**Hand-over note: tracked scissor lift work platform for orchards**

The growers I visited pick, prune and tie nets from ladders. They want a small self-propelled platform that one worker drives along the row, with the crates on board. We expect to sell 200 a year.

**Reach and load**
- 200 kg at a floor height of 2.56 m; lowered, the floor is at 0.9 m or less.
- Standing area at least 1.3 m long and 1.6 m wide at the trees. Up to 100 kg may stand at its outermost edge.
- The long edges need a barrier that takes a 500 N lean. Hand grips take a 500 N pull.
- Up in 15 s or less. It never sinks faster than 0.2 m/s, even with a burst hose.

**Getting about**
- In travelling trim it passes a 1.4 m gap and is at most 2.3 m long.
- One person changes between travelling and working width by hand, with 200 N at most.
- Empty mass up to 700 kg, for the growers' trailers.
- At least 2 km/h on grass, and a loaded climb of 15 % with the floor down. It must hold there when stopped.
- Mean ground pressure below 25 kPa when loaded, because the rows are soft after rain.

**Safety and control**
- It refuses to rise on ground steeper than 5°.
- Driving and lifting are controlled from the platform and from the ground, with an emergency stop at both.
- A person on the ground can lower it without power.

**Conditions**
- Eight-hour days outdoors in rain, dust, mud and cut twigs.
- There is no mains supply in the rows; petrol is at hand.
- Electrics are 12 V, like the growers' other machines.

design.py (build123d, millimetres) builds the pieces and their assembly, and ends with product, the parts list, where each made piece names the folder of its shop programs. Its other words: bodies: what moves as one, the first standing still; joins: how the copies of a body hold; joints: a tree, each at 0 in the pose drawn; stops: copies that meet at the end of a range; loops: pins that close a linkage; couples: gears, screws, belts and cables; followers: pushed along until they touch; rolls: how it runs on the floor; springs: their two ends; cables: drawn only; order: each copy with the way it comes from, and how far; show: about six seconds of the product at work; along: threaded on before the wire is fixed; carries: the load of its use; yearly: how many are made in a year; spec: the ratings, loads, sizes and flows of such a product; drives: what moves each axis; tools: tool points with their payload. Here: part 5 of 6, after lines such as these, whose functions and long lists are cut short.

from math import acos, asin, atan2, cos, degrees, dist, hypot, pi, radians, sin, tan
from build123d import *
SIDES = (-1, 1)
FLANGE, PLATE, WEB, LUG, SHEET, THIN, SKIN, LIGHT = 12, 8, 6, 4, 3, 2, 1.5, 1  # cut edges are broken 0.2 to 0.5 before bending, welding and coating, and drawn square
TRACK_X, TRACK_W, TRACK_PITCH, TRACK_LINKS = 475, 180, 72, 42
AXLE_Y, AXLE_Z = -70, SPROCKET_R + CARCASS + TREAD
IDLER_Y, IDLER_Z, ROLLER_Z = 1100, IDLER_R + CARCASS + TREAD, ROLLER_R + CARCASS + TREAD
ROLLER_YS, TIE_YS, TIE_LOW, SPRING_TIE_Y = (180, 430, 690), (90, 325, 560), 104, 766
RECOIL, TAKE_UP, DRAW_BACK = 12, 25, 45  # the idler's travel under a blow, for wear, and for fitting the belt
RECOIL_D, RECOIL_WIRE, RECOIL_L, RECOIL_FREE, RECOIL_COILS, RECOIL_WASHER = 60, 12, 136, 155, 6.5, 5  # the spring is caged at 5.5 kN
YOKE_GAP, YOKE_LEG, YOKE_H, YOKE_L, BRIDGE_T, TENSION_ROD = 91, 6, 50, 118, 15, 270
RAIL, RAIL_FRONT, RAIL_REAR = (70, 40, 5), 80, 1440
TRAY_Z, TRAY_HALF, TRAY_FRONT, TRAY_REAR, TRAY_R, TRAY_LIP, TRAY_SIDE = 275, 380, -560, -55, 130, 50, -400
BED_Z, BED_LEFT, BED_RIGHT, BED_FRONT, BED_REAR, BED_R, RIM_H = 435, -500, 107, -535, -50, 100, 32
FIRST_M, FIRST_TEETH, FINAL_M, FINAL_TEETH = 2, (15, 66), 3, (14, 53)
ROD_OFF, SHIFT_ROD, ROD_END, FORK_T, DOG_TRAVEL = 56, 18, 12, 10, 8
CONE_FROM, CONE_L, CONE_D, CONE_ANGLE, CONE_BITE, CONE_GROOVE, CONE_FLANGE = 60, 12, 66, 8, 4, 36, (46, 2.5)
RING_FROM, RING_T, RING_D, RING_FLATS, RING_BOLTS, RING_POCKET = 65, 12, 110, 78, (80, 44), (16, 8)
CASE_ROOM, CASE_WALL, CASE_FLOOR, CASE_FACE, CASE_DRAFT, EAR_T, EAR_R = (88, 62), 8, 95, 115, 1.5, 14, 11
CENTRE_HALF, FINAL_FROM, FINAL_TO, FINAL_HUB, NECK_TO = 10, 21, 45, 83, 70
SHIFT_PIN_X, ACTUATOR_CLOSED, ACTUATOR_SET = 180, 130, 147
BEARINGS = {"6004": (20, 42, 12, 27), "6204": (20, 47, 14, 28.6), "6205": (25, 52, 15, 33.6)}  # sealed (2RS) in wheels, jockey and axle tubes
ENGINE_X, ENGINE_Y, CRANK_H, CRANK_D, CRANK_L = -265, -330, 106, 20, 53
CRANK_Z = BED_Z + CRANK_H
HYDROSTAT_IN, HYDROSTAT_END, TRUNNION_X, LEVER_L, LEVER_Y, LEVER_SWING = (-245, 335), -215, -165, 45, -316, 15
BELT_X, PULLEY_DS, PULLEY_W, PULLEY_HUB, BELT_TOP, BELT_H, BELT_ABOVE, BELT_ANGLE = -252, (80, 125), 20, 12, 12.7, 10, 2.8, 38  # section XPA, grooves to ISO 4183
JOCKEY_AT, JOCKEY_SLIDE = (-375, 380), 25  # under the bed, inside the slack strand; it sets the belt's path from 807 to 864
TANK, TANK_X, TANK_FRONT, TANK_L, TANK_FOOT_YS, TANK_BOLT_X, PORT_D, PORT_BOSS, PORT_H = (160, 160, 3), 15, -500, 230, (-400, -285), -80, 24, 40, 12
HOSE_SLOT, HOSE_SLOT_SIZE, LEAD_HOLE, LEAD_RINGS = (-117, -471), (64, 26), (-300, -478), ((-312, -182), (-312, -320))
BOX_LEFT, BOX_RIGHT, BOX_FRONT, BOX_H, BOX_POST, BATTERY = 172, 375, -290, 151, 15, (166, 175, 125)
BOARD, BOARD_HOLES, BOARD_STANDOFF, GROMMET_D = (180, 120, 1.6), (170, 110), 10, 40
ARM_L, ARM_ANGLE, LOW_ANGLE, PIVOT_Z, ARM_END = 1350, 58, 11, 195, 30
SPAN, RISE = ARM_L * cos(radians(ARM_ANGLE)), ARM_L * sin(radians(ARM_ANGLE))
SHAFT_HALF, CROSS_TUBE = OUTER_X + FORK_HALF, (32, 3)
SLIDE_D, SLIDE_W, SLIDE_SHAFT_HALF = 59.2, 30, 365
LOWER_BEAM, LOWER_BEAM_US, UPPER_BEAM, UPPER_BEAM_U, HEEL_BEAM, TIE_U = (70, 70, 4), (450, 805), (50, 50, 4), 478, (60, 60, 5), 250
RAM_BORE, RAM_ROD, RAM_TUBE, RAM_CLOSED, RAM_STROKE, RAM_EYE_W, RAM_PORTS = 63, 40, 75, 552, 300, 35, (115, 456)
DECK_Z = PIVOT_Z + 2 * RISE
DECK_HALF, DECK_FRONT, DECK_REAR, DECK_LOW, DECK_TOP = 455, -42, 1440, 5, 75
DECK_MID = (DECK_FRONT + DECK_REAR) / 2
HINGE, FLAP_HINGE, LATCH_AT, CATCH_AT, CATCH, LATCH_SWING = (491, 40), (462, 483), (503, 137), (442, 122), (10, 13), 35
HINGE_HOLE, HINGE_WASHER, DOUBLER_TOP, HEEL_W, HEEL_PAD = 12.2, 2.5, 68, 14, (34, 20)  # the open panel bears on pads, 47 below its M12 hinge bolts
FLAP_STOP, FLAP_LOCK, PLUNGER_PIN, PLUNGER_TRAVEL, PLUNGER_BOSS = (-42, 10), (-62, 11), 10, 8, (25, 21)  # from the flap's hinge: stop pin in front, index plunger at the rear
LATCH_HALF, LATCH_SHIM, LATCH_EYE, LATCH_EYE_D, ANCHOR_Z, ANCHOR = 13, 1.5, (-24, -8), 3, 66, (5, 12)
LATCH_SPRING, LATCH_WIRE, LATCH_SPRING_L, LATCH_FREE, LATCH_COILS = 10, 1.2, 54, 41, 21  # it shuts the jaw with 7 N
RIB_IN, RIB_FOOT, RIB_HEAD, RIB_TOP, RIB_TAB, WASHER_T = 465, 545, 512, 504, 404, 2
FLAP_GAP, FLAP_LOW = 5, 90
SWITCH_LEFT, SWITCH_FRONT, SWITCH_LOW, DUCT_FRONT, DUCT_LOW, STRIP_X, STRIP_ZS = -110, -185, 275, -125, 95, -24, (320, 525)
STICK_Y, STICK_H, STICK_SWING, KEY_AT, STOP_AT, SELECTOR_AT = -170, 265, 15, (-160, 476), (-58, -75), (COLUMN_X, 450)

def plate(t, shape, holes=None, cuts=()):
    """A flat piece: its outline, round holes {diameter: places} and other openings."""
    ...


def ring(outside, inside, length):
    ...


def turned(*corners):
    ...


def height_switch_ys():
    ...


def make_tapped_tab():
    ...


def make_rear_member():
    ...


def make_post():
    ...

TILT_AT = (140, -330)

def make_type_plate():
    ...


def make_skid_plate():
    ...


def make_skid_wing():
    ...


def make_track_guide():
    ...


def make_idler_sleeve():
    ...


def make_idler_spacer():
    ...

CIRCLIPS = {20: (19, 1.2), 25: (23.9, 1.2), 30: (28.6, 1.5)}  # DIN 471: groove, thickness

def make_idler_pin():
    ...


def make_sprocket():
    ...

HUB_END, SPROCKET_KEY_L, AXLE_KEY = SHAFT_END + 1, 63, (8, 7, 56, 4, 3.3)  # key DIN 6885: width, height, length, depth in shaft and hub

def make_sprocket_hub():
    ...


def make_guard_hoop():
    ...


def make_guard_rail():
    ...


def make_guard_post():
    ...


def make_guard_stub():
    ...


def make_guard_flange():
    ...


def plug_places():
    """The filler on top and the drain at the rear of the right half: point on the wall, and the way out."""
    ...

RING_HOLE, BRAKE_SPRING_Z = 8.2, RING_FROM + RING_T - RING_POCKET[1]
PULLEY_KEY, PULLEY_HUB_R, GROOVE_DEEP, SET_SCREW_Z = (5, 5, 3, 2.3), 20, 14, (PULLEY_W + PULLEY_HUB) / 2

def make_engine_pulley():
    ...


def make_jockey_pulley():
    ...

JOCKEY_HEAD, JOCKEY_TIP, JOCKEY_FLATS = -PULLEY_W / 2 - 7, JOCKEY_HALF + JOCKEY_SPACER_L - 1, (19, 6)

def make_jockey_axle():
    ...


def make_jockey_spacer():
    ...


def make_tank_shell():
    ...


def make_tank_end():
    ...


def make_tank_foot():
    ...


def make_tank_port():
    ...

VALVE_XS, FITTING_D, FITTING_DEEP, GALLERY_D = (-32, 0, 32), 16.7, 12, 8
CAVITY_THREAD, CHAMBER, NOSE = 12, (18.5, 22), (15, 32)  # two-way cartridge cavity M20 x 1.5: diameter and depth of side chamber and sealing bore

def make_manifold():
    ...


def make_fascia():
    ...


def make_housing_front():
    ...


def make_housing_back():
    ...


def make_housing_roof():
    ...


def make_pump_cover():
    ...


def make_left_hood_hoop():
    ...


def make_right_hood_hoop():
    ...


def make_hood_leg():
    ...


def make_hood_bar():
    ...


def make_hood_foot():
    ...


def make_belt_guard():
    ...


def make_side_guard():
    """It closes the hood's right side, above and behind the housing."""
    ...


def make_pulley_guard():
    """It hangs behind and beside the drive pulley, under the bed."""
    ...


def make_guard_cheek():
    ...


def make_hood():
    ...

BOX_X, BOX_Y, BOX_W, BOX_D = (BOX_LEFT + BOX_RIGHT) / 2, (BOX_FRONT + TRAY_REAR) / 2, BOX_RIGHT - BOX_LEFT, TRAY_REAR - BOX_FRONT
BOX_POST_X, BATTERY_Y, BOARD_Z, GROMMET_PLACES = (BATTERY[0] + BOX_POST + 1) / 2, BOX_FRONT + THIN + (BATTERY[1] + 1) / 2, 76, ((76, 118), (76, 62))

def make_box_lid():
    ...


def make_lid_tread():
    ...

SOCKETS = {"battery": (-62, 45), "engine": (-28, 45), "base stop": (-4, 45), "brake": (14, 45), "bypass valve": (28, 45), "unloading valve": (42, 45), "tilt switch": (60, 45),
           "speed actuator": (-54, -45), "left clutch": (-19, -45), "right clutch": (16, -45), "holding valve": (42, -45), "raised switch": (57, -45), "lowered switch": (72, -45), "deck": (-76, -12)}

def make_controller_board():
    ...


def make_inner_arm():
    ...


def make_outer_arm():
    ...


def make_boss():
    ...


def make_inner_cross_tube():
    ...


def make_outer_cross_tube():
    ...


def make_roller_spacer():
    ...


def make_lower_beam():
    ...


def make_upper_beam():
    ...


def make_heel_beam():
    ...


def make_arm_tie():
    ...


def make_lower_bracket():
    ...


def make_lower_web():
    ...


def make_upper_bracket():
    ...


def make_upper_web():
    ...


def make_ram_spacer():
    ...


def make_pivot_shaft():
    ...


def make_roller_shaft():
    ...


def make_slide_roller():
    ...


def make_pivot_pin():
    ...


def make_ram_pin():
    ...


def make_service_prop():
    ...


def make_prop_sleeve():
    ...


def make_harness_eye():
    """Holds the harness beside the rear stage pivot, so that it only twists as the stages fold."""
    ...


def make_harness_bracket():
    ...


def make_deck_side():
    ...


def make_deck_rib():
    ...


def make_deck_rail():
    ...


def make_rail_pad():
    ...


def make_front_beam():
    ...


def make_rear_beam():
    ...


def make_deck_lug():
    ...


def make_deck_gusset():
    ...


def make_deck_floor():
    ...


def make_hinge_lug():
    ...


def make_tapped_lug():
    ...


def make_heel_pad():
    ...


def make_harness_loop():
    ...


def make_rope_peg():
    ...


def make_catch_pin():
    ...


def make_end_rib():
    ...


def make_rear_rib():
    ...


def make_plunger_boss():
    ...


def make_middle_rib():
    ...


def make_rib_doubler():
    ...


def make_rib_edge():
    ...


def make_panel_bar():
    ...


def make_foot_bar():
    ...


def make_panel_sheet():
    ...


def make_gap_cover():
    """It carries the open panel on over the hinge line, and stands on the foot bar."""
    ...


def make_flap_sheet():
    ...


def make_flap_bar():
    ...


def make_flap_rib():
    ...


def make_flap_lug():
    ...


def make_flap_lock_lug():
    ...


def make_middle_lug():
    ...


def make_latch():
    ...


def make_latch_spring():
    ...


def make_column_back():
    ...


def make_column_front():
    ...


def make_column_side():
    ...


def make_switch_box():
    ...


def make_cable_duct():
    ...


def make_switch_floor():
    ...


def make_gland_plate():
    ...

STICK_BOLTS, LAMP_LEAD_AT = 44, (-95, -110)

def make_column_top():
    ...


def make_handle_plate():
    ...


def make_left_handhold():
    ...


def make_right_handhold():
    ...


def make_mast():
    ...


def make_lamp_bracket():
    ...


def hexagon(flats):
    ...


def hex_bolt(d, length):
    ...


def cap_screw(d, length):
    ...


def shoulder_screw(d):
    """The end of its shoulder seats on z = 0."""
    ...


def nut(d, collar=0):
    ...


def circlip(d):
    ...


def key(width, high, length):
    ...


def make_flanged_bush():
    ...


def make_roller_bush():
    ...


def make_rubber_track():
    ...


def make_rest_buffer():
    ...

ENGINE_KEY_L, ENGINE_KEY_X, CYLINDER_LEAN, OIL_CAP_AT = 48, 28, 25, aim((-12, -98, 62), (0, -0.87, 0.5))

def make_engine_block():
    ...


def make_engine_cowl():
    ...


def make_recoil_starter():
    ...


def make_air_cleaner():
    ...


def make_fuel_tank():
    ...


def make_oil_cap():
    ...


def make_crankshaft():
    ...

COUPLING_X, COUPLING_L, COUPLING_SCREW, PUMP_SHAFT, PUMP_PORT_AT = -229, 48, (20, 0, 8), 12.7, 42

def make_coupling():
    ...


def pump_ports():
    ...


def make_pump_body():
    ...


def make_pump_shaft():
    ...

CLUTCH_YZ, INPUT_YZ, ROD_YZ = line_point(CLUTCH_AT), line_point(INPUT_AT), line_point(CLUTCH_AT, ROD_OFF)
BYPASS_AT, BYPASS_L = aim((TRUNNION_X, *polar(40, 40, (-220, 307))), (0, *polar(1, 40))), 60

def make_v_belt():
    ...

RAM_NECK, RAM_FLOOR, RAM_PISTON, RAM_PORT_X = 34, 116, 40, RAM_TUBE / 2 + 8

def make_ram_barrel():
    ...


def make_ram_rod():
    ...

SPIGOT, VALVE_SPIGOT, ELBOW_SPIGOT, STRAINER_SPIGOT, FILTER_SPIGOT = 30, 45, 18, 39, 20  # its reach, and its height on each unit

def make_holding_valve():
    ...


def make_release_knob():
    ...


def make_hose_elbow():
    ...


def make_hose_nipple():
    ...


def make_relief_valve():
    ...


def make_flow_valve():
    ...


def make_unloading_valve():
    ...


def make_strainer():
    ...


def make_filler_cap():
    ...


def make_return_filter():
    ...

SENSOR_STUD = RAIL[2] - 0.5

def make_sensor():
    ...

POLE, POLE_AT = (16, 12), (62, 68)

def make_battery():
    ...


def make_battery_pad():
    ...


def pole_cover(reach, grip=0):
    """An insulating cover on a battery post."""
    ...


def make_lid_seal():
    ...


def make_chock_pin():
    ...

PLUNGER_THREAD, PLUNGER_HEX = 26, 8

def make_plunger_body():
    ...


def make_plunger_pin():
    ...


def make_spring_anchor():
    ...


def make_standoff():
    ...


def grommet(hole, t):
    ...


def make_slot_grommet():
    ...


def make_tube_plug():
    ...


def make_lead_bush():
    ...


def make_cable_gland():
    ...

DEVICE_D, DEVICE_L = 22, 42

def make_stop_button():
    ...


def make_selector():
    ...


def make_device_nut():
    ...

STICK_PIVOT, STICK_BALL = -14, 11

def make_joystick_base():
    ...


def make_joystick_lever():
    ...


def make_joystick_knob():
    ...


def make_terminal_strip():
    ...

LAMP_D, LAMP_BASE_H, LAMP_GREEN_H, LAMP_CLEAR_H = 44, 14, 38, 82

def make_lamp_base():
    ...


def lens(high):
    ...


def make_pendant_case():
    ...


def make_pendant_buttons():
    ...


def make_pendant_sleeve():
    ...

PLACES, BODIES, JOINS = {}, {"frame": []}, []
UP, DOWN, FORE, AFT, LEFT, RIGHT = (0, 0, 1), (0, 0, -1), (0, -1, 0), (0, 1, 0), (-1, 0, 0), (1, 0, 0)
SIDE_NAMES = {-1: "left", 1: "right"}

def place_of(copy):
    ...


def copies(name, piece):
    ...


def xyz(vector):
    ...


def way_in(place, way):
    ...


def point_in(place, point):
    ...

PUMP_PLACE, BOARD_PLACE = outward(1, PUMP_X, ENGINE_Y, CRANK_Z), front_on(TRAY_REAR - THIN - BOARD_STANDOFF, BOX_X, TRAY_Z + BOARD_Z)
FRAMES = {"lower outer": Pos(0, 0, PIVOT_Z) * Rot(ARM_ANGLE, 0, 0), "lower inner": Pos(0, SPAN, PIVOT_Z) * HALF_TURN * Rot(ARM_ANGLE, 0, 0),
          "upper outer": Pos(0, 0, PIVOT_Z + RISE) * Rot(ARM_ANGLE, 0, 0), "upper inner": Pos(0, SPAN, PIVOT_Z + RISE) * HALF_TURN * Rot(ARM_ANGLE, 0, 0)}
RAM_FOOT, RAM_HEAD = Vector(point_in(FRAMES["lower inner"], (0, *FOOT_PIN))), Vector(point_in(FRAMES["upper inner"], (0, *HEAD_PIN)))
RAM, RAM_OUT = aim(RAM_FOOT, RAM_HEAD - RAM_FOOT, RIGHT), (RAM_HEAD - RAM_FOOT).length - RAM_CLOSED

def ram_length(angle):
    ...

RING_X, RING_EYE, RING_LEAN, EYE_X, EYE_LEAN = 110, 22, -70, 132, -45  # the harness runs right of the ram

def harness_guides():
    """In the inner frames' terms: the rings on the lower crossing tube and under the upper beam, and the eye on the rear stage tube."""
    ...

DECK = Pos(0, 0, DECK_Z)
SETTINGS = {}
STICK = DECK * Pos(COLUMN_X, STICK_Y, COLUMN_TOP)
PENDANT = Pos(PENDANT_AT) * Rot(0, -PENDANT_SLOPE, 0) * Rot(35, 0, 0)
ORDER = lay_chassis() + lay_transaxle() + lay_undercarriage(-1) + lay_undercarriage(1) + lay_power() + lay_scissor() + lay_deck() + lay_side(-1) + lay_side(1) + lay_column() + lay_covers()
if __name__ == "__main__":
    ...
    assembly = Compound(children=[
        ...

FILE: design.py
        *copies("Idler sleeve", make_idler_sleeve()),  # Idler sleeve
        *copies("Idler spacer", make_idler_spacer()),  # Idler spacer
        *copies("Idler pin", make_idler_pin()),  # Idler pin
        *copies("Circlip 20", circlip(20)),  # Circlip 20
        *copies("Track guide", make_track_guide()),  # Track guide
        *copies("Sprocket key", key(*AXLE_KEY[:2], SPROCKET_KEY_L)),  # Sprocket key
        *copies("Sprocket hub", make_sprocket_hub()),  # Sprocket hub
        *copies("Sprocket", make_sprocket()),  # Sprocket
        *copies("Rubber track", make_rubber_track()),  # Rubber track
        *copies("Guard hoop", make_guard_hoop()),  # Guard hoop
        *copies("Guard rail", make_guard_rail()),  # Guard rail
        *copies("Guard post", make_guard_post()),  # Guard post
        *copies("Guard stub", make_guard_stub()),  # Guard stub
        *copies("Guard flange", make_guard_flange()),  # Guard flange
        *copies("Manifold", make_manifold()),  # Manifold
        *copies("Hose nipple", make_hose_nipple()),  # Hose nipple
        *copies("Relief valve", make_relief_valve()),  # Relief valve
        *copies("Flow valve", make_flow_valve()),  # Flow valve
        *copies("Unloading valve", make_unloading_valve()),  # Unloading valve
        *copies("Cap screw M6x12", cap_screw(6, 12)),  # Cap screw M6x12
        *copies("Tilt switch", make_sensor()),  # Tilt switch
        *copies("Engine block", make_engine_block()),  # Engine block
        *copies("Engine cowl", make_engine_cowl()),  # Engine cowl
        *copies("Recoil starter", make_recoil_starter()),  # Recoil starter
        *copies("Air cleaner", make_air_cleaner()),  # Air cleaner
        *copies("Fuel tank", make_fuel_tank()),  # Fuel tank
        *copies("Oil cap", make_oil_cap()),  # Oil cap
        *copies("Crankshaft", make_crankshaft()),  # Crankshaft
        *copies("Engine key", key(*PULLEY_KEY[:2], ENGINE_KEY_L)),  # Engine key
        *copies("Engine pulley", make_engine_pulley()),  # Engine pulley
        *copies("Coupling", make_coupling()),  # Coupling
        *copies("Bolt M8x25", hex_bolt(8, 25)),  # Bolt M8x25
        *copies("Bed grommet", grommet(GROMMET_D, PLATE)),  # Bed grommet
        *copies("Slot grommet", make_slot_grommet()),  # Slot grommet
        *copies("Jockey pulley", make_jockey_pulley()),  # Jockey pulley
        *copies("Jockey axle", make_jockey_axle()),  # Jockey axle
        *copies("Jockey spacer", make_jockey_spacer()),  # Jockey spacer
        *copies("Jockey washer", ring(25, 10.5, 2)),  # Jockey washer
        *copies("Bolt M10x25", hex_bolt(10, 25)),  # Bolt M10x25
        *copies("V-belt", make_v_belt()),  # V-belt
        *copies("Pulley guard", make_pulley_guard()),  # Pulley guard
        *copies("Guard cheek", make_guard_cheek()),  # Guard cheek
        *copies("Pump body", make_pump_body()),  # Pump body
        *copies("Pump shaft", make_pump_shaft()),  # Pump shaft
        *copies("Hose elbow", make_hose_elbow()),  # Hose elbow
        *copies("Tank shell", make_tank_shell()),  # Tank shell
        *copies("Tank end", make_tank_end()),  # Tank end
        *copies("Tank foot", make_tank_foot()),  # Tank foot
        *copies("Tank port", make_tank_port()),  # Tank port
        *copies("Strainer", make_strainer()),  # Strainer
        *copies("Filler cap", make_filler_cap()),  # Filler cap
        *copies("Return filter", make_return_filter()),  # Return filter
        *copies("Controller board", make_controller_board()),  # Controller board
        *copies("Standoff", make_standoff()),  # Standoff
        *copies("Cap screw M3x6", cap_screw(3, 6)),  # Cap screw M3x6
        *copies("Grommet", grommet(GROMMET_D, THIN)),  # Grommet
        *copies("Battery", make_battery()),  # Battery
        *copies("Battery fuse", pole_cover(40)),  # Battery fuse
        *copies("Pole boot", pole_cover(0, 0.5)),  # Pole boot
        *copies("Box lid", make_box_lid()),  # Box lid
        *copies("Battery pad", make_battery_pad()),  # Battery pad
        *copies("Lid seal", make_lid_seal()),  # Lid seal
        *copies("Lid tread", make_lid_tread()),  # Lid tread
        *copies("Release knob", make_release_knob()),  # Release knob
        *copies("Release nut", plate(5, hexagon(17), {12: [(0, 0)]})),  # Release nut
        *copies("Height switch", make_sensor()),  # Height switch
        *copies("Rest buffer", make_rest_buffer()),  # Rest buffer
        *copies("Outer arm", make_outer_arm()),  # Outer arm
        *copies("Boss", make_boss()),  # Boss
        *copies("Flanged bush", make_flanged_bush()),  # Flanged bush
        *copies("Arm tie", make_arm_tie()),  # Arm tie
        *copies("Hose loop", make_harness_loop()),  # Hose loop
        *copies("Pivot pin", make_pivot_pin()),  # Pivot pin
        *copies("Circlip 25", circlip(25)),  # Circlip 25
        *copies("Inner arm", make_inner_arm()),  # Inner arm
        *copies("Inner cross tube", make_inner_cross_tube()),  # Inner cross tube
        *copies("Lower beam", make_lower_beam()),  # Lower beam
        *copies("Lower bracket", make_lower_bracket()),  # Lower bracket
        *copies("Ram spacer", make_ram_spacer()),  # Ram spacer
        *copies("Lower web", make_lower_web()),  # Lower web
        *copies("Roller shaft", make_roller_shaft()),  # Roller shaft
        *copies("Roller spacer", make_roller_spacer()),  # Roller spacer
        *copies("Slide roller", make_slide_roller()),  # Slide roller
        *copies("Roller bush", make_roller_bush()),  # Roller bush
        *copies("Pivot shaft", make_pivot_shaft()),  # Pivot shaft
        *copies("Rear member", make_rear_member()),  # Rear member
        *copies("Chock pin", make_chock_pin()),  # Chock pin
        *copies("Ram barrel", make_ram_barrel()),  # Ram barrel
        *copies("Ram rod", make_ram_rod()),  # Ram rod
        *copies("Holding valve", make_holding_valve()),  # Holding valve
        *copies("Ram pin", make_ram_pin()),  # Ram pin
        *copies("Circlip 30", circlip(30)),  # Circlip 30
        *copies("Upper beam", make_upper_beam()),  # Upper beam
        *copies("Heel beam", make_heel_beam()),  # Heel beam
        *copies("Upper bracket", make_upper_bracket()),  # Upper bracket
        *copies("Upper web", make_upper_web()),  # Upper web
        *copies("Harness bracket", make_harness_bracket()),  # Harness bracket
        *copies("Harness eye", make_harness_eye()),  # Harness eye
        *copies("Harness grommet", grommet(GROMMET_D, PLATE)),  # Harness grommet
        *copies("Service prop", make_service_prop()),  # Service prop
        *copies("Bolt M10x45", hex_bolt(10, 45)),  # Bolt M10x45
        *copies("Prop sleeve", make_prop_sleeve()),  # Prop sleeve
        *copies("Outer cross tube", make_outer_cross_tube()),  # Outer cross tube
        *copies("Deck rib", make_deck_rib()),  # Deck rib
        *copies("Deck side", make_deck_side()),  # Deck side
        *copies("Front beam", make_front_beam()),  # Front beam
        *copies("Deck lug", make_deck_lug()),  # Deck lug
        *copies("Deck tab", make_tapped_tab()),  # Deck tab
        *copies("Deck floor", make_deck_floor()),  # Deck floor
        *copies("Deck gusset", make_deck_gusset()),  # Deck gusset
        *copies("Harness loop", make_harness_loop()),  # Harness loop
        *copies("Catch pin", make_catch_pin()),  # Catch pin
        *copies("Mast", make_mast()),  # Mast
        *copies("Lamp bracket", make_lamp_bracket()),  # Lamp bracket
        *copies("Rail pad", make_rail_pad()),  # Rail pad
        *copies("Deck rail", make_deck_rail()),  # Deck rail
        *copies("Hinge lug", make_hinge_lug()),  # Hinge lug
        *copies("Tapped lug", make_tapped_lug()),  # Tapped lug
        *copies("Rope peg", make_rope_peg()),  # Rope peg
        *copies("Heel pad", make_heel_pad()),  # Heel pad
        *copies("Column front", make_column_front()),  # Column front
        *copies("Column side", make_column_side()),  # Column side
        *copies("Switch box", make_switch_box()),  # Switch box
        *copies("Switch floor", make_switch_floor()),  # Switch floor
        *copies("Cable duct", make_cable_duct()),  # Cable duct
        *copies("Gland plate", make_gland_plate()),  # Gland plate
        *copies("Column top", make_column_top()),  # Column top
        *copies("Handle post", make_post()),  # Handle post
        *copies("Rear beam", make_rear_beam()),  # Rear beam
        *copies("Bolt M8x16", hex_bolt(8, 16)),  # Bolt M8x16
        *copies("Lock nut M8", nut(8, 2.4)),  # Lock nut M8
        *copies("Bolt M8x12", hex_bolt(8, 12)),  # Bolt M8x12
        *copies("End rib", make_end_rib()),  # End rib
        *copies("Middle rib", make_middle_rib()),  # Middle rib
        *copies("Rear rib", make_rear_rib()),  # Rear rib
        *copies("Rib doubler", make_rib_doubler()),  # Rib doubler
        *copies("Foot bar", make_foot_bar()),  # Foot bar
        *copies("Plunger boss", make_plunger_boss()),  # Plunger boss
        *copies("Panel bar", make_panel_bar()),  # Panel bar
        *copies("Panel sheet", make_panel_sheet()),  # Panel sheet
        *copies("Gap cover", make_gap_cover()),  # Gap cover
        *copies("Rib edge", make_rib_edge()),  # Rib edge
        *copies("Flap bumper", turned((0, 0), (10, 0), (8.4, -FLAP_GAP), (0, -FLAP_GAP))),  # Flap bumper
        *copies("Flap sheet", make_flap_sheet()),  # Flap sheet
        *copies("Flap bar", make_flap_bar()),  # Flap bar
        *copies("Flap rib", make_flap_rib()),  # Flap rib
        *copies("Flap lug", make_flap_lug()),  # Flap lug
        *copies("Middle lug", make_middle_lug()),  # Middle lug
        *copies("Flap lock lug", make_flap_lock_lug()),  # Flap lock lug
        *copies("Plunger body", make_plunger_body()),  # Plunger body
        *copies("Plunger pin", make_plunger_pin()),  # Plunger pin
        *copies("Nylon washer", ring(20, 10.5, WASHER_T)),  # Nylon washer
        *copies("Bolt M10x30", hex_bolt(10, 30)),  # Bolt M10x30
        *copies("Hinge washer", ring(24, 13, HINGE_WASHER)),  # Hinge washer
        *copies("Hinge bolt", hex_bolt(12, 40)),  # Hinge bolt
        *copies("Middle hinge bolt", hex_bolt(12, 55)),  # Middle hinge bolt
        *copies("Lock nut M12", nut(12, 3.6)),  # Lock nut M12
        *copies("Latch", make_latch()),  # Latch
        *copies("Latch shim", ring(16, 10.1, LATCH_SHIM)),  # Latch shim
        *copies("Latch screw", shoulder_screw(10)),  # Latch screw
        *copies("Spring anchor", make_spring_anchor()),  # Spring anchor
        *copies("Latch spring", make_latch_spring()),  # Latch spring
        *copies("Lead bush", make_lead_bush()),  # Lead bush
        *copies("Cable gland", make_cable_gland()),  # Cable gland
        *copies("Gland nut", plate(5, hexagon(20), {16: [(0, 0)]})),  # Gland nut
        *copies("Joystick base", make_joystick_base()),  # Joystick base
        *copies("Joystick lever", make_joystick_lever()),  # Joystick lever
        *copies("Joystick knob", make_joystick_knob()),  # Joystick knob
        *copies("Cap screw M4x12", cap_screw(4, 12)),  # Cap screw M4x12
        *copies("Terminal strip", make_terminal_strip()),  # Terminal strip
        *copies("Cap screw M4x10", cap_screw(4, 10)),  # Cap screw M4x10
        *copies("Stop button", make_stop_button()),  # Stop button
        *copies("Device nut", make_device_nut()),  # Device nut
        *copies("Key switch", make_selector()),  # Key switch
        *copies("Column back", make_column_back()),  # Column back
        *copies("Lift switch", make_selector()),  # Lift switch
        *copies("Handle plate", make_handle_plate()),  # Handle plate
        *copies("Left handhold", make_left_handhold()),  # Left handhold
        *copies("Right handhold", make_right_handhold()),  # Right handhold
        *copies("Lamp base", make_lamp_base()),  # Lamp base
        *copies("Green lens", lens(LAMP_GREEN_H)),  # Green lens
        *copies("Clear lens", lens(LAMP_CLEAR_H)),  # Clear lens
        *copies("Tube plug", make_tube_plug()),  # Tube plug
        *copies("Lamp nut", plate(5, hexagon(17), {12: [(0, 0)]})),  # Lamp nut
        *copies("Pendant case", make_pendant_case()),  # Pendant case
        *copies("Pendant buttons", make_pendant_buttons()),  # Pendant buttons
        *copies("Pendant sleeve", make_pendant_sleeve()),  # Pendant sleeve
        *copies("Skid plate", make_skid_plate()),  # Skid plate
        *copies("Skid wing", make_skid_wing()),  # Skid wing
        *copies("Type plate", make_type_plate()),  # Type plate
        *copies("Fascia", make_fascia()),  # Fascia
        *copies("Bolt M5x10", hex_bolt(5, 10)),  # Bolt M5x10
        *copies("Lock nut M5", nut(5, 1.5)),  # Lock nut M5
        *copies("Housing roof", make_housing_roof()),  # Housing roof
        *copies("Pump cover", make_pump_cover()),  # Pump cover
        *copies("Housing front", make_housing_front()),  # Housing front
        *copies("Housing back", make_housing_back()),  # Housing back
        *copies("Left hood hoop", make_left_hood_hoop()),  # Left hood hoop
        *copies("Right hood hoop", make_right_hood_hoop()),  # Right hood hoop
        *copies("Hood leg", make_hood_leg()),  # Hood leg
        *copies("Hood bar", make_hood_bar()),  # Hood bar
        *copies("Hood foot", make_hood_foot()),  # Hood foot
        *copies("Belt guard", make_belt_guard()),  # Belt guard
        *copies("Side guard", make_side_guard()),  # Side guard
        *copies("Hood", make_hood()),  # Hood
        *copies("Cap screw M8x12", cap_screw(8, 12)),  # Cap screw M8x12
    ])

BLACK, BEIGE, ZINC, BRIGHT = "#23262c paint", "#bdb9ae paint", "zinc steel", "steel"
S235, S355, C45, CRMO, GEAR_STEEL, SHAFTING = "mild steel S235", "structural steel S355", "steel C45", "alloy steel 42CrMo4", "case-hardening steel 16MnCr5", "hardened shaft steel"


def made(material, finish, names):
    return {name: {"folder": name.lower().replace(" ", "_"), "material": material, "finish": finish} for name in names.split(", ")}


def bought(name, material, finish, grams, *threads):
    return {"bought": name, "material": material, "finish": finish, "grams": grams, **({"threads": list(threads)} if threads else {})}


def thread(d, pitch, point, way, length, male=False):
    """A thread that starts at point and runs against way."""
    return {"male": male, "d": d, "pitch": pitch, "from": xyz(point), "to": xyz(Vector(point) - Vector(way) * length)}


def stud(d, pitch, length):
    return thread(d, pitch, (0, 0, 0), UP, length, True)


PIECES = {
    **made(S355, BLACK, "Cheek, Cross member, Base rail, Switch rail, Tapped tab, Rear member, Pivot lug, Post, Inner track plate, Outer track plate, Beam tie, Spring tie, Spring guide, Guide seat, Yoke leg, Yoke bridge, Sprocket, Sprocket hub, "
                        "Axle tube, Case flange, Axle flange, Inner arm, Outer arm, Boss, Inner cross tube, Outer cross tube, Roller spacer, Lower beam, Upper beam, Heel beam, Arm tie, Lower bracket, Upper bracket, Ram spacer"),
    **made(S235, BLACK, "Tray, Tray lip, Stand, Engine bed, Bed rim, Pump bracket, Jockey bracket, Pulley guard, Guard cheek, Clutch lug, Speed lug, Skid strap, Skid plate, Skid wing, Guard hoop, Guard rail, Guard post, Guard stub, "
                        "Guard flange, Fascia, Box front, Box back, Box post, Box lid, Lid tread, Lower web, Upper web, Service prop, Prop sleeve, Harness bracket, Harness eye, Harness ring"),
    **made(S235, "#6e2420 paint", "Tank shell, Tank end, Tank foot, Tank port"),
    **made(S235, BEIGE, "Housing front, Housing back, Housing roof, Pump cover, Left hood hoop, Right hood hoop, Hood leg, Hood bar, Hood foot, Belt guard, Side guard, Hood, Deck rib, Deck gusset, Rail pad, Rear beam, "
                        "Harness loop, Rib edge, Panel bar, Foot bar, Gap cover, Flap sheet, Flap bar, Flap rib, Column back, Switch box, Cable duct, Switch floor, Gland plate, Column top, Lamp bracket"),
    **made(S355, BEIGE, "Deck side, Deck rail, Deck lug, Deck floor, Front beam, Hinge lug, Tapped lug, Heel pad, Catch pin, Rope peg, End rib, Middle rib, Rear rib, Rib doubler, Plunger boss, Panel sheet, "
                        "Flap lug, Middle lug, Flap lock lug, Column front, Column side, Handle plate, Left handhold, Right handhold, Mast"),
    "Deck tab": {"folder": "tapped_tab", "material": S355, "finish": BEIGE},
    "Hose loop": {"folder": "harness_loop", "material": S235, "finish": BLACK},
    "Handle post": {"folder": "post", "material": S355, "finish": BEIGE},
    **made(S235, ZINC, "End washer, Axle shim"), **made(S235, "white paint", "Type plate"), **made(S355, ZINC, "Latch, Jockey spacer, Idler spacer"), **made(S355, BRIGHT, "Idler sleeve, Gear spacer, Shift fork"),
    **made(C45, BLACK, "Track roller, Idler, Track guide"), **made(C45, ZINC, "Roller axle, Slide roller, Engine pulley, Drive pulley, Jockey pulley, Jockey axle"),
    **made(CRMO, ZINC, "Idler pin, Pivot pin, Ram pin, Pivot shaft, Roller shaft"), **made(CRMO, BRIGHT, "Half shaft, Clutch shaft"),
    **made(GEAR_STEEL, BRIGHT, "Input shaft, Centre gear, Clutch pinion, Brake cone, Final gear"), **made(SHAFTING, BRIGHT, "Shift rod"), **made("cast iron", "cast iron", "Brake ring"),
    **made("aluminium A356", "aluminium", "Left case, Right case"), **made("aluminium 6061-T6", "aluminium", "Manifold"),
    **made("spring steel", "blackened steel", "Recoil spring, Clutch spring, Brake spring, Latch spring"), **made("FR4", "green", "Controller board"),
    **{name: {"bought": name.replace("Bolt", "ISO4017").replace("Cap screw", "ISO4762").replace("Lock nut", "ISO7040").replace("Nut", "ISO4032"), "finish": ZINC}
       for name in PLACES if name.startswith(("Bolt", "Cap screw", "Lock nut", "Nut"))},
    **{f"{race} ring {name}": {"bought": f"BEARING {name}"} for name in BEARINGS for race in ("Inner", "Outer")},
    **{f"Circlip {d}": bought(f"shaft circlip DIN 471 {d} x {t}, groove {groove} x {t + 0.1:.1f}", "spring steel", "blackened spring steel", 2) | {"flexible": True} for d, (groove, t) in CIRCLIPS.items()},
    "Dowel": {"bought": "ISO2338 6x20"}, "Set screw": {"bought": "ISO4026 M6x8"}, "Tension rod": {"bought": f"ROD M16x{TENSION_ROD}"}, "Flap bumper": {"bought": "FOOT 20x5"},
    "Nylon washer": {"bought": "NYLON M10"}, "Hinge washer": {"bought": "NYLON M12"},
    **{name: bought(f"hexagon bolt DIN 931 M12 x {length}, 10.9", "alloy steel 10.9", ZINC, grams, thread(12, 1.75, (0, 0, 30 - length), UP, 30, True)) for name, length, grams in (("Hinge bolt", 40, 50), ("Middle hinge bolt", 55, 63))},
    "Ring screw": bought("shoulder screw 8 x 30, M6, ISO 7379, 12.9", "alloy steel 12.9", "blackened steel", 19, thread(6, 1, (0, 0, -2.6), UP, 8.4, True)),
    "Latch screw": bought("shoulder screw 10 x 10, M8, ISO 7379, 12.9", "alloy steel 12.9", ZINC, 20, thread(8, 1.25, (0, 0, -2.8), UP, 10.2, True)),
    "Spring anchor": bought("grooved pin with neck DIN 1469 5 x 12", "steel", ZINC, 2), "Chock pin": bought("quick-release pin 16 mm, 70 mm grip, with sprung ball and ring, stainless", "stainless steel", "stainless steel", 160),
    "Plunger body": bought("index plunger M16x1.5, pin 10, travel 8, with rest position", "steel", ZINC, 38, thread(16, 1.5, (0, 0, -1), UP, PLUNGER_THREAD - 1, True)),
    "Plunger pin": bought("index plunger M16x1.5, pin 10, travel 8, with rest position", "steel, hardened, with a plastic knob", "black plastic", 38),
    "Spring seat": bought("large washer DIN 440 17.5 x 56 x 5", "steel", ZINC, 87), "Jockey washer": bought("washer 10.5 x 25 x 2", "steel", ZINC, 6), "Latch shim": bought("shim ring DIN 988 10 x 16 x 1.5", "steel", ZINC, 1.4),
    **{name: bought(f"parallel key DIN6885 A {size}, steel C45", C45, "bright steel", grams) for name, size, grams in (
        ("Axle key", "8 x 7 x 56", 24), ("Sprocket key", "8 x 7 x 63", 27), ("Input key", "6 x 6 x 20", 5), ("Pulley key", "5 x 5 x 28", 5), ("Engine key", "5 x 5 x 48", 9))},
    **{name: bought(f"rotary shaft seal {size} x 7, type AS, nbr", "rubber NBR", "black rubber", grams) for name, size, grams in (("Axle seal", "30 x 47", 16), ("Input seal", "20 x 35", 10), ("Rod seal", "18 x 28", 6))},
    "Flanged bush": bought("flanged composite bush 25 x 28 x 21.5, flange 35", "mild steel strip with sintered bronze and PTFE lining", "tin-plated steel", 24),
    "Roller bush": bought("wrapped composite bush 25 x 28 x 25", "mild steel strip with sintered bronze and PTFE lining", "tin-plated steel", 24),
    "Rubber track": bought(f"rubber track belt {TRACK_W} x {TRACK_PITCH} x {TRACK_LINKS}, steel cord and iron cores", "rubber", "black rubber", 27000) | {"flexible": True},
    "V-belt": bought("cogged narrow V-belt XPA 832, 12.7 x 10", "rubber", "black rubber", 90) | {"flexible": True},
    "Rest buffer": bought("rubber buffer 50 x 37 with M10 stud", "rubber", "black rubber", 130, stud(10, 1.5, 18)),
    **{name: bought("petrol engine 196 cc, 4.1 kW, shaft 20 mm, electric start, 12 V 10 A charging coil, oil switch", *rest) for name, *rest in (
        ("Engine block", "cast aluminium", "dark grey paint", 13500), ("Engine cowl", "steel", "#c4161c paint", 900), ("Recoil starter", "steel", "black paint", 800), ("Air cleaner", "PP", "black plastic", 500),
        ("Fuel tank", "steel", "white paint", 1100), ("Oil cap", "PA6", "#e3a81c plastic", 20), ("Crankshaft", "forged steel", BRIGHT, 250))},
    "Coupling": bought("jaw coupling 40 x 48 with keyed bores 20 and 12.7", "aluminium", "aluminium", 150, thread(6, 1, COUPLING_SCREW, RIGHT, 7.7)),
    "Pump body": bought("hydraulic gear pump 1.7 cc, SAE AA, 200 bar", "aluminium", "aluminium", 1000, *[thread(FITTING_D, 1.337, *port, FITTING_DEEP) for port in pump_ports()]),
    "Pump shaft": bought("hydraulic gear pump 1.7 cc, SAE AA, 200 bar", "steel", BRIGHT, 150),
    **{name: bought("hydrostatic transmission unit, 7 cc variable pump and 15 cc motor, sealed, 3 kW, with a normally open bypass valve, 12 V 18 W", *rest) for name, *rest in (
        ("Hydrostat case", "cast aluminium", "aluminium", 6000), ("Hydrostat output", "steel", BRIGHT, 700), ("Hydrostat input", "steel", BRIGHT, 300), ("Hydrostat lever", "steel", ZINC, 120))},
    "Brake body": bought("spring-applied brake 23 N m, 12 V 30 W, bore 19, with flange and hand release", "steel", ZINC, 2800), "Brake rotor": bought("spring-applied brake 23 N m, 12 V 30 W, bore 19, with flange and hand release", "steel", "black", 255),
    "Actuator housing": bought("electric linear actuator 12 V 3 A, 750 N, 15 mm/s, stroke 30, self-locking, with potentiometer", "aluminium", "aluminium", 600),
    "Actuator rod": bought("electric linear actuator 12 V 3 A, 750 N, 15 mm/s, stroke 30, self-locking, with potentiometer", "stainless steel", "chrome", 200),
    **{name: bought("electric linear actuator 12 V 6 A, 2500 N, 10 mm/s, stroke 30, self-locking, with potentiometer", *rest) for name, *rest in (
        ("Clutch actuator housing", "aluminium", "aluminium", 900), ("Clutch actuator rod", "stainless steel", "chrome", 200))},
    "Ram barrel": bought("hydraulic cylinder 63/40 x 300, eye ends for 30 mm pins, 180 bar", "steel", BLACK, 8500, *[thread(FITTING_D, 1.337, Vector(way) * RAM_PORT_X + (0, 0, z), way, FITTING_DEEP) for z, way in zip(RAM_PORTS, (LEFT, AFT))]),
    "Ram rod": bought("hydraulic cylinder 63/40 x 300, eye ends for 30 mm pins, 180 bar", "steel, hard chromed", "chrome", 5200),
    "Holding valve": bought("hydraulic holding and lowering valve G3/8 with a 4 l/min regulator against hose burst, 12 V 18 W coil, release by cable", "steel", "black paint", 650, stud(FITTING_D, 1.337, 11)),
    "Release knob": bought("pull knob for a Bowden cable, M12 x 1", "steel", "red plastic", 45, stud(12, 1, 25)), "Release nut": bought("panel nut M12 x 1", "brass", "nickel", 5, thread(12, 1, (0, 0, 0), DOWN, 5)),
    "Hose nipple": bought("hydraulic hose adapter G3/8 with captive seal", "steel", ZINC, 45, stud(FITTING_D, 1.337, 11)),
    "Hose elbow": bought("hydraulic hose adapter G3/8, adjustable elbow", "steel", ZINC, 90, stud(FITTING_D, 1.337, 11)),
    "Relief valve": bought("hydraulic relief cartridge M20 x 1.5 with O-rings, 120 bar", "steel", ZINC, 130, stud(20, 1.5, CAVITY_THREAD - 1)),
    "Flow valve": bought("hydraulic flow regulator cartridge M20 x 1.5 with O-rings, 4 l/min from side to nose, free the other way", "steel", ZINC, 90, stud(20, 1.5, CAVITY_THREAD - 1)),
    "Unloading valve": bought("hydraulic solenoid cartridge M20 x 1.5 with O-rings, normally open, 12 V 18 W", "steel", "black paint", 350, stud(20, 1.5, CAVITY_THREAD - 1)),
    "Strainer": bought("suction strainer M24 x 1.5, 125 um", "steel", ZINC, 120, stud(PORT_D, 1.5, PORT_H)), "Filler cap": bought("filler and breather cap M24 x 1.5", "PA6", "black plastic", 30, stud(PORT_D, 1.5, PORT_H)),
    "Return filter": bought("tank-top return filter M24 x 1.5, 25 um", "aluminium", "aluminium", 250, stud(PORT_D, 1.5, PORT_H)),

    "Oil plug": bought("taper plug DIN 906 M16 x 1.5, with sealant", "steel", ZINC, 12, stud(16, 1.5, 8)), "Vent plug": bought("taper plug M16 x 1.5 with sintered breather", "brass", "brass", 12, stud(16, 1.5, 8)),
    "Tilt switch": bought("tilt switch M12 x 1, 5 degrees, 12 V", "brass", "nickel", 30, stud(12, 1, SENSOR_STUD)), "Height switch": bought("inductive proximity switch M12 x 1, 12 V", "brass", "nickel", 30, stud(12, 1, SENSOR_STUD)),
    "Battery": bought("lead-acid battery 12 V 28 Ah, sealed", "ABS", "dark grey plastic", 8800), "Battery pad": bought("rubber block 160 x 50, 50 Shore A", "rubber EPDM", "black rubber", 250),
    "Battery fuse": bought("battery-post clamp with a 100 A fuse, in an insulating cover", "PA6", "red plastic", 70), "Pole boot": bought("insulating boot for a battery post", "rubber", "black rubber", 8),
    "Lid seal": bought("self-adhesive closed-cell EPDM foam strip 6 x 3", "foam", "black foam", 3),
    "Standoff": bought("hexagon standoff M3 x 10", "brass", "brass", 2, thread(3, 0.5, (0, 0, 0), DOWN, BOARD_STANDOFF)),
    **{name: bought(f"rubber grommet for a {d} mm hole in {t} mm", "rubber", "black rubber", grams) for name, d, t, grams in (("Grommet", GROMMET_D, THIN, 6), ("Bed grommet", GROMMET_D, PLATE, 8), ("Harness grommet", GROMMET_D, PLATE, 8))},
    "Slot grommet": bought("oval rubber grommet for a 64 x 26 mm slot in 8 mm", "rubber", "black rubber", 9),
    "Tube plug": bought("ribbed plug for 18 x 3 tube", "LDPE", "light grey plastic", 1.5),
    "Lead bush": bought("push-in rubber bush for a 12 mm hole and a 5 mm cable", "rubber", "black rubber", 1.5),
    "Cable gland": bought("cable gland M16 x 1.5 for 9 mm cable", "PA6", "black plastic", 8, stud(16, 1.5, 8)), "Gland nut": bought("panel nut M16 x 1.5", "PA6", "black plastic", 1, thread(16, 1.5, (0, 0, 0), DOWN, 5)),
    "Stop button": bought("low emergency stop switch 22 mm, 42 mm mushroom, latching, 1 NC", "PA6", "#e8361e plastic", 60, stud(DEVICE_D, 1, 14)),
    "Key switch": bought("key selector switch 22 mm, off, deck, pendant, start, with coding resistors 2k2, 6k8 and 22k", "PA6", "black plastic", 70, stud(DEVICE_D, 1, 14)), "Lift switch": bought("selector switch 22 mm, 3 positions, spring return, with coding resistors 2k2 and 6k8", "PA6", "black plastic", 55, stud(DEVICE_D, 1, 14)),
    "Device nut": bought("panel nut M22 x 1", "PA6", "black plastic", 4, thread(DEVICE_D, 1, (0, 0, 0), DOWN, 6)), "Lamp nut": bought("panel nut M12 x 1", "brass", "nickel", 5, thread(12, 1, (0, 0, 0), DOWN, 5)),
    **{name: bought("joystick, two axes, spring centred, with enable knob, 5 V", *rest) for name, *rest in (
        ("Joystick base", "PA6", "black plastic", 150, *[thread(4, 0.7, (s * STICK_BOLTS / 2, 0, 0), UP, 10) for s in SIDES]), ("Joystick lever", "steel", "chrome", 150), ("Joystick knob", "PA6", "black plastic", 25))},
    "Terminal strip": bought("terminal strip, 13 ways, 10 A", "PA6", "black plastic", 120, *[thread(4, 0.7, (0, z, 0), DOWN, 10) for z in STRIP_ZS]),
    **{name: bought("signal tower lamp 12 V 3 W, two lenses", *rest) for name, *rest in (("Lamp base", "PC", "black plastic", 60, stud(12, 1, 10)), ("Green lens", "PC", "#3fd694 plastic", 20), ("Clear lens", "PC", "white plastic", 35))},
    **{name: bought("pendant control station, 6 buttons and a stop, resistor-coded on one core, IP65", *rest) for name, *rest in (("Pendant case", "ABS", "#f59a1e plastic", 390), ("Pendant buttons", "ABS", "white plastic", 35), ("Pendant sleeve", "rubber", "black rubber", 25))},
}

# Tapped holes of the made pieces
for name, holes in {
    "Tapped tab": [(8, (0, 0, 0), DOWN, PLATE)], "Deck tab": [(8, (0, 0, 0), DOWN, PLATE)],
    "Switch rail": [(12, (-RAIL[0] / 2, RAIL[1] / 2, y - RAIL_FRONT), LEFT, RAIL[2]) for y in height_switch_ys()], "Tray": [(12, (*TILT_AT, 0), DOWN, SHEET)],
    "Jockey axle": [(10, (0, 0, JOCKEY_HEAD), DOWN, JOCKEY_TIP - JOCKEY_HEAD)], "Plunger boss": [(16, (0, 0, 0), DOWN, PLUNGER_BOSS[1])], "Tank port": [(PORT_D, (0, 0, 0), DOWN, PORT_H)], "Right case": [(16, *place, CASE_WALL) for place in plug_places()],
}.items():
    PIECES[name]["threads"] = [thread(d, {8: 1.25, 12: 1}.get(d, 1.5), *rest) for d, *rest in holes]


def hinge(name, on, y, z, moves=None, x=0, axis=RIGHT, **more):
    return {"name": name, "type": "hinge", "on": on, "moves": moves or name, "at": xyz((x, y, z)), "axis": list(axis), **more}


def slide(name, on, moves, at, axis, travel, **more):
    return {"name": name, "type": "slide", "on": on, "moves": moves, "at": xyz(at), "axis": xyz(axis), "range": travel, **more}


def spring(copy, foot_body, head_body, length):
    return {"copy": copy, "from": [foot_body, point_in(place_of(copy), (0, 0, 0))], "to": [head_body, point_in(place_of(copy), (0, 0, length))]}


FOLD, LIFT = ARM_ANGLE - LOW_ANGLE, int(ram_length(LOW_ANGLE) - ram_length(ARM_ANGLE))
LEVER_TRAVEL, STICK_AT = round(LEVER_L * sin(radians(LEVER_SWING)), 1), point_in(STICK, (0, 0, STICK_PIVOT))
LEVER_PIN, ACTUATOR_PIN = (TRUNNION_X, LEVER_Y, HYDROSTAT_IN[1] + LEVER_L), (TRUNNION_X + ACTUATOR_SET, LEVER_Y, HYDROSTAT_IN[1] + LEVER_L)
PENDANT_TAIL = point_in(PENDANT, (-90, 0, 0))
JOINTS = [
    hinge("base pivot", "frame", 0, PIVOT_Z, "lower outer", range=[-FOLD, 0]),
    hinge("lower crossing", "lower outer", SPAN / 2, PIVOT_Z + RISE / 2, "lower inner", range=[0, 2 * FOLD]),
    hinge("rear stage joint", "lower outer", SPAN, PIVOT_Z + RISE, "upper inner", range=[0, 2 * FOLD]),
    hinge("front stage joint", "lower inner", 0, PIVOT_Z + RISE, "upper outer", range=[-2 * FOLD, 0]),
    hinge("deck pivot", "upper inner", 0, DECK_Z, "deck", range=[-FOLD, 0]),
    hinge("ram foot", "lower inner", RAM_FOOT.Y, RAM_FOOT.Z, "barrel", range=[-90, 0]),
    slide("lift", "barrel", "rod", RAM_HEAD, way_in(RAM, UP), [LIFT, 0]),
    hinge("engine", "frame", ENGINE_Y, CRANK_Z, "crankshaft", ENGINE_X), hinge("hydrostat input", "frame", *HYDROSTAT_IN, x=HYDROSTAT_END), hinge("jockey", "frame", *JOCKEY_AT, x=BELT_X),
    hinge("travel", "frame", *INPUT_YZ, "input shaft"), hinge("clutch shaft", "frame", *CLUTCH_YZ),
    hinge("speed lever", "frame", LEVER_Y, HYDROSTAT_IN[1], x=TRUNNION_X, axis=AFT, range=[-LEVER_SWING - 1, LEVER_SWING + 1]),
    hinge("speed actuator", "frame", *ACTUATOR_PIN[1:], x=ACTUATOR_PIN[0], axis=AFT, range=[-2, 2]),
    slide("speed", "speed actuator", "speed rod", LEVER_PIN, LEFT, [-LEVER_TRAVEL, LEVER_TRAVEL]),
    {"name": "joystick", "type": "ball", "on": "deck", "moves": "joystick", "at": STICK_AT, "axis": list(UP), "range": [-STICK_SWING, STICK_SWING], "holds_by": "hand"},
    {"name": "pendant", "type": "ball", "on": "frame", "moves": "pendant", "at": PENDANT_TAIL, "axis": way_in(PENDANT, RIGHT), "slack": True, "holds_by": "hand"},
]
COUPLES = [*[{"follows": joint, "drive": "engine", "between": [copy, "Engine pulley-1"], "belt": "V-belt-1"} for joint, copy in (("hydrostat input", "Drive pulley-1"), ("jockey", "Jockey pulley-1"))],
           {"follows": "clutch shaft", "drive": "travel", "ratio": -FIRST_TEETH[0] / FIRST_TEETH[1], "between": ["Centre gear-1", "Input shaft-1"]}]
STOPS, FOLLOWERS, SPRINGS, DRIVES = [], [], [], []
for k, s in enumerate(SIDES, 1):
    side, parts, x = SIDE_NAMES[s], SETTINGS[SIDE_NAMES[s]], s * TRACK_X
    JOINTS += [
        hinge(f"{side} sprocket", "frame", AXLE_Y, AXLE_Z, x=x),
        slide(f"{side} clutch", "frame", f"{side} shifter", (s * CASE_FLOOR, *ROD_YZ), (s, 0, 0), [0, DOG_TRAVEL]),
        hinge(f"{side} pinion", f"{side} shifter", *CLUTCH_YZ, x=s * FINAL_TO),
        slide(f"{side} steering brake", "frame", f"{side} brake ring", (s * RING_FROM, *CLUTCH_YZ), (s, 0, 0), [0, DOG_TRAVEL - CONE_BITE]),
        slide(f"{side} recoil", "frame", f"{side} yoke", (x, IDLER_Y, IDLER_Z), FORE, [0, RECOIL]),
        hinge(f"{side} idler", f"{side} yoke", IDLER_Y, IDLER_Z, x=x),
        *[hinge(f"{side} roller {n}", "frame", y, ROLLER_Z, x=x) for n, y in enumerate(ROLLER_YS, 1)],
        *[hinge(f"{body.split()[0]} {side} roller", body, SPAN, z, x=s * (SHAFT_HALF + SLIDE_W / 2)) for body, z in (("lower inner", PIVOT_Z), ("upper outer", DECK_Z))],
        hinge(f"{side} panel", "deck", DECK_MID, DECK_Z + HINGE[1], x=s * HINGE[0], axis=(0, s, 0), range=[0, 90], after={f"{side} latch": LATCH_SWING}, holds_by=[parts["hook"], parts["catch"]]),
        hinge(f"{side} flap", f"{side} panel", DECK_MID, DECK_Z + FLAP_HINGE[1], x=s * FLAP_HINGE[0], axis=(0, s, 0), range=[0, 90], after={f"{side} latch": LATCH_SWING, f"{side} panel": 90, f"{side} plunger": PLUNGER_TRAVEL},
              holds_by=[parts["plunger"], parts["lock lug"]]),
        slide(f"{side} plunger", f"{side} panel", f"{side} plunger", place_of(parts["plunger"]).position, AFT, [0, PLUNGER_TRAVEL], holds_by="hand"),
        hinge(f"{side} latch", f"{side} panel", DECK_FRONT, DECK_Z + LATCH_AT[1], x=s * LATCH_AT[0], axis=(0, s, 0), range=[0, LATCH_SWING]),
    ]
    STOPS += [{"joint": joint, "at": at, "between": pair} for joint, at, pair in (
        (f"{side} recoil", 0, [f"Nut M16-{3 * k}", f"Spring tie-{k}"]), (f"{side} recoil", RECOIL, [f"Spring seat-{k}", f"Spring guide-{k}"]),
        (f"{side} clutch", 0, [f"Clutch pinion-{k}", "Centre gear-1"]), (f"{side} clutch", DOG_TRAVEL, [f"Shift fork-{k}", f"{side.title()} case-1"]),
        (f"{side} steering brake", 0, [f"Brake ring-{k}", f"Ring screw-{4 * k}"]), (f"{side} panel", 0, [parts["rib"], "Front beam-1"]), (f"{side} panel", 90, [parts["rib"], parts["pad"]]),
        (f"{side} flap", 0, [parts["flap sheet"], parts["bumper"]]), (f"{side} flap", 90, [parts["lug"], parts["flap stop"]]),
        (f"{side} latch", 0, [parts["hook"], parts["rest"]]), (f"{side} latch", LATCH_SWING, [parts["hook"], parts["stop"]]))]
    COUPLES += [{"follows": f"{side} pinion", "drive": "clutch shaft", "ratio": 1, "between": [f"Clutch pinion-{k}", "Centre gear-1"]},  # dogs, with 52 degrees of backlash: they drive to 4.9 mm of shift
                {"follows": f"{side} sprocket", "drive": f"{side} pinion", "ratio": -FINAL_TEETH[0] / FINAL_TEETH[1], "between": [f"Final gear-{k}", f"Clutch pinion-{k}"]},
                *[{"follows": f"{side} {wheel}", "drive": f"{side} sprocket", "between": [copy, f"Sprocket-{k}"], "belt": f"Rubber track-{k}"}
                  for wheel, copy in (("idler", f"Idler-{k}"), *[(f"roller {n}", f"Track roller-{3 * k - 3 + n}") for n in (1, 2, 3)])]]
    FOLLOWERS += [{"joint": f"{side} steering brake", "between": [f"Brake ring-{k}", f"Brake cone-{k}"], "toward": -1}]
    SPRINGS += [{"copy": f"Recoil spring-{k}", "from": ["frame", [x, SPRING_TIE_Y + FLANGE, IDLER_Z]], "to": [f"{side} yoke", [x, SPRING_TIE_Y + FLANGE + RECOIL_L, IDLER_Z]]},
                spring(f"Clutch spring-{k}", f"{side} pinion", "clutch shaft", CASE_FLOOR - NECK_TO), spring(parts["spring"], f"{side} panel", f"{side} latch", LATCH_SPRING_L),
                *[spring(f"Brake spring-{4 * k - n}", f"{side} brake ring", "frame", CASE_FLOOR - BRAKE_SPRING_Z) for n in range(4)]]
    DRIVES += [{"joint": f"{side} clutch", "by": [f"Clutch actuator housing-{k}", f"Clutch actuator rod-{k}"], "rated": 2500, "peak": 3000, "speed": 10, "brake": True}]  # steers: frees that track and brakes it
TRAVEL_RATIO = FIRST_TEETH[1] / FIRST_TEETH[0] * FINAL_TEETH[1] / FINAL_TEETH[0]
DRIVES += [{"joint": "travel", "by": ["Hydrostat case-1", "Hydrostat output-1"], "rated": 18, "peak": 38, "speed": 5800, "brake": True},  # 300 N m in all, which one sprocket takes in a turn; 2.5 km/h
           {"joint": "lift", "by": ["Ram barrel-1", "Ram rod-1"], "rated": 31000, "peak": 37400, "speed": 30, "brake": True},  # 63 mm bore at 100 bar, and at the 120 bar relief; 5.6 l/min up, 4 down
           {"joint": "speed", "by": ["Actuator housing-1", "Actuator rod-1"], "rated": 750, "peak": 900, "speed": 15, "brake": True}]


def cable(d, start, *points, finish="black rubber"):
    """A cable through points (body, point) or (body, point, way); where no way is given it flows on to the next."""
    points, through = [start, *points], []
    for before, (body, at, *way), after in zip(points[:1] + points, points, points[1:] + points[-1:]):
        flow = Vector(way[0]) if way else (Vector(at) - Vector(before[1])).normalized() + (Vector(after[1]) - Vector(at)).normalized()
        through.append([body, [round(v, 1) for v in Vector(at)], xyz(flow.normalized())])
    return {"d": d, "finish": finish, "through": through}


def on(body, *points):
    """Points (x, y, z), or (x, y, z, way), in a body's own terms."""
    at = {**FRAMES, "deck": DECK, "barrel": RAM}.get(body, Pos())
    return [(body, point_in(at, point[:3]), *[way_in(at, way) for way in point[3:]]) for point in points]


def end(body, copy, point, way):
    return body, point_in(place_of(copy), point), way_in(place_of(copy), way)


def spigot(body, copy, z, leaving=False):
    return end(body, copy, (SPIGOT, 0, z), RIGHT if leaving else LEFT)


def nipple(number, leaving=False):
    return end("frame", f"Hose nipple-{number}", (0, 0, 25), UP if leaving else DOWN)


def grommet_lane(k, dy, dz):
    """Out through a grommet of the battery box, that far off its middle."""
    y, z = BOX_Y + GROMMET_PLACES[k][0] + dy, TRAY_Z + GROMMET_PLACES[k][1] + dz
    return on("frame", (BOX_LEFT + 10, y, z, LEFT), (BOX_LEFT - 8, y, z, LEFT))


def socket(name, way=(-1, -1, 0)):
    return "frame", point_in(BOARD_PLACE, (*SOCKETS[name], 14)), way


def to_engine(dx, dy, z):
    """Over the transaxle, through the rings under the engine bed and up through its grommet."""
    x, y = LEAD_HOLE[0] + dx, LEAD_HOLE[1] + dy
    return on("frame", (60, -108 - dx, z, LEFT), (-245, -108 - dx, z, LEFT), *[(ring_x + dx, ring_y, z, FORE) for ring_x, ring_y in LEAD_RINGS], (x, y + 52, z - 40, FORE), (x, y, BED_Z - 6, UP), (x, y, BED_Z + 6, UP))


def under_tie(x, z):
    """Round the base pivot, through the hose loop and on under the lower crossing."""
    return on("lower outer", (x + 25, 130, z + 42), (x, TIE_U, z, AFT), (x, TIE_U + 45, z, AFT))


def through_ring(k, way):
    ring_at = harness_guides()[k]
    return *point_in(ring_at, (0, 0, -RING_EYE)), way_in(ring_at, way)


def terminal(k):
    return on("deck", (STRIP_X, SWITCH_FRONT + THIN + 18, STRIP_ZS[0] + 14 * k + 12, FORE))[0]


POLES = [point_in(place_of("Battery-1"), (s * POLE_AT[0], POLE_AT[1] + 13, BATTERY[2] + 6)) for s in SIDES]
RED, HOSE = "red rubber", "black rubber"

# Rails: 12 V from the 28 Ah battery, which the engine's coil charges with 10 A. A 100 A fuse sits on its plus post. The starter takes 80 A on its own pair of 16 mm2 leads.
# The board takes 20 A at most through its 25 A fuse, has 10 A fuses for the actuators and for the coils, and makes 5 V 0.3 A for its controller, the joystick and the potentiometers.
# Stop circuit: the buttons on hood, column and pendant lie in series with the main relay's coil. Without that relay the hydrostat's bypass opens, so that it drives no more wherever its lever
# stands, the brake closes, the holding valve shuts, the pump unloads and the ignition is earthed. Letting go of the joystick opens the bypass and closes the brake too.
# So does the controller when the tilt switch trips, unless the lowered switch sees its roller.
# Steering: one clutch is out at a time, at half speed; the other track stays coupled to the brake.
# Drivers: a pair of 10 A reversing relays for each actuator (speed 3 A, left and right clutch 6 A), each with a five-core lead. Brake (2.5 A) with bypass valve (1.5 A), and the holding valve (1.5 A),
# are switched on both leads, and the controller reads their return back; a MOSFET and a diode each work the unloading valve (1.5 A), the start solenoid (3 A) and the lamp.
# Inputs: tilt, raised and lowered switches and the oil switch by their own leads; joystick, key switch, lift switch and pendant by way of the terminal strip in the column and the sleeved
# harness up the scissor. The last three carry coding resistors, so that one core tells their positions apart.
CABLES = [
    # battery
    cable(8, ("frame", POLES[0], (-1, 1, -0.3)), *grommet_lane(0, -9, 7), *to_engine(9, -5, 414), end("frame", "Engine block-1", (-30, -121, 140), (0, 1, 0.6)), finish=RED),
    cable(8, ("frame", POLES[1], (-1, 0.8, 0.1)), *on("frame", (250, -104, 412, LEFT)), *grommet_lane(0, 0, 12), *to_engine(0, 8, 414), end("frame", "Engine block-1", (-50, -78, 80), (0, 1, 0.6))),
    cable(4, ("frame", POLES[0], AFT), ("frame", point_in(BOARD_PLACE, (SOCKETS["battery"][0] - 3.6, SOCKETS["battery"][1], 14)), AFT), finish=RED),
    cable(4, ("frame", Vector(POLES[1]) + (-9, -4, 0), (-1, 0.5, 0)), *on("frame", (245, -108, 403, LEFT)), ("frame", point_in(BOARD_PLACE, (SOCKETS["battery"][0] + 3.6, SOCKETS["battery"][1], 14)), AFT)),
    # engine and chassis
    cable(7, socket("engine"), *grommet_lane(0, 9, 7), *to_engine(-9, -5, 414), end("frame", "Engine block-1", (-22, -78, 95), (0, 1, 0.6))),
    cable(5, socket("base stop"), *grommet_lane(0, 12, -2), *to_engine(-13, 6, 404), *on("frame", (-262, -462, 560), (-268, -420, 700)), end("frame", "Stop button-2", (0, 0, -DEVICE_L), UP)),
    cable(5, socket("brake"), *grommet_lane(0, -12, -2), *on("frame", (136, -135, 388)), ("frame", (140, INPUT_YZ[0], INPUT_YZ[1] + 64), DOWN)),
    cable(5, socket("bypass valve"), *grommet_lane(0, 5, -3), *on("frame", (40, -92, 392, LEFT), (-110, -100, 388)), ("frame", point_in(BYPASS_AT, (0, 0, BYPASS_L)), way_in(BYPASS_AT, DOWN))),
    cable(4, socket("tilt switch"), *grommet_lane(0, -7, -10), *on("frame", (130, -150, 376), (134, -280, 362)), end("frame", "Tilt switch-1", (0, 0, 34), DOWN)),
    cable(5, socket("unloading valve"), *grommet_lane(0, -2, -1), *on("frame", (95, -150, 395), (62, -250, 410), (45, -360, 408)), end("frame", "Unloading valve-1", (0, 18, 50), FORE)),
    cable(6, socket("speed actuator", (-1, -1, 1)), *grommet_lane(0, 3, -11), *on("frame", (40, -100, 372, LEFT), (-50, -180, 375), (-52, -250, 368)), end("speed actuator", "Actuator housing-1", (-30, 20, 30), FORE)),
    cable(6, socket("left clutch"), *grommet_lane(1, -11, 8), *on("frame", (60, -98, 322, LEFT), (-150, -95, 300, LEFT), (-262, -135, 252)), end("frame", "Clutch actuator housing-1", (-30, 20, 30), FORE)),
    cable(6, socket("right clutch"), *grommet_lane(1, -14, -1), *on("frame", (136, -110, 290, DOWN), (190, -130, 246, RIGHT), (262, -178, 246)), end("frame", "Clutch actuator housing-2", (-30, -20, 30), AFT)),
    *[cable(4, socket(name), *grommet_lane(1, dy, dz), *on("frame", (140, -70 + dy, 300 + dz, DOWN), (200, -40, 258 + k, RIGHT), (320, -40, 258 + k, RIGHT), (357 + k, 10, 250, AFT), (357 + k, 200, 235, AFT), (357 + k, y - 90, 240, AFT), (353, y - 25, 286, AFT)),
            end("frame", copy, (0, 0, 34), DOWN)) for name, copy, y, dy, dz, k in zip(("raised switch", "lowered switch"), ("Height switch-1", "Height switch-2"), height_switch_ys(), (-11, -5), (-9, -14), (0, 10))],
    # up the scissor
    cable(5, socket("holding valve"), *grommet_lane(1, -3, 14), *on("frame", (90, -70, 340), (30, 20, 290)), *under_tie(-82, -59), *on("lower outer", (-125, ARM_L / 2 - 40, -50, AFT)), end("barrel", "Holding valve-1", (17, 0, 80), LEFT)),
    cable(5, end("frame", "Release knob-1", (0, 0, -25), DOWN), *on("frame", (300, -320, 250), (285, -200, 256), (250, -60, 256), (150, -20, 290), (30, 6, 326)), *under_tie(-66, -60), *on("lower outer", (-90, 410, -80), (-180, 560, -70), (-200, ARM_L / 2 + 25, -48, AFT)),
          end("barrel", "Holding valve-1", (0, 0, 112), DOWN)),  # Bowden cable for lowering without power
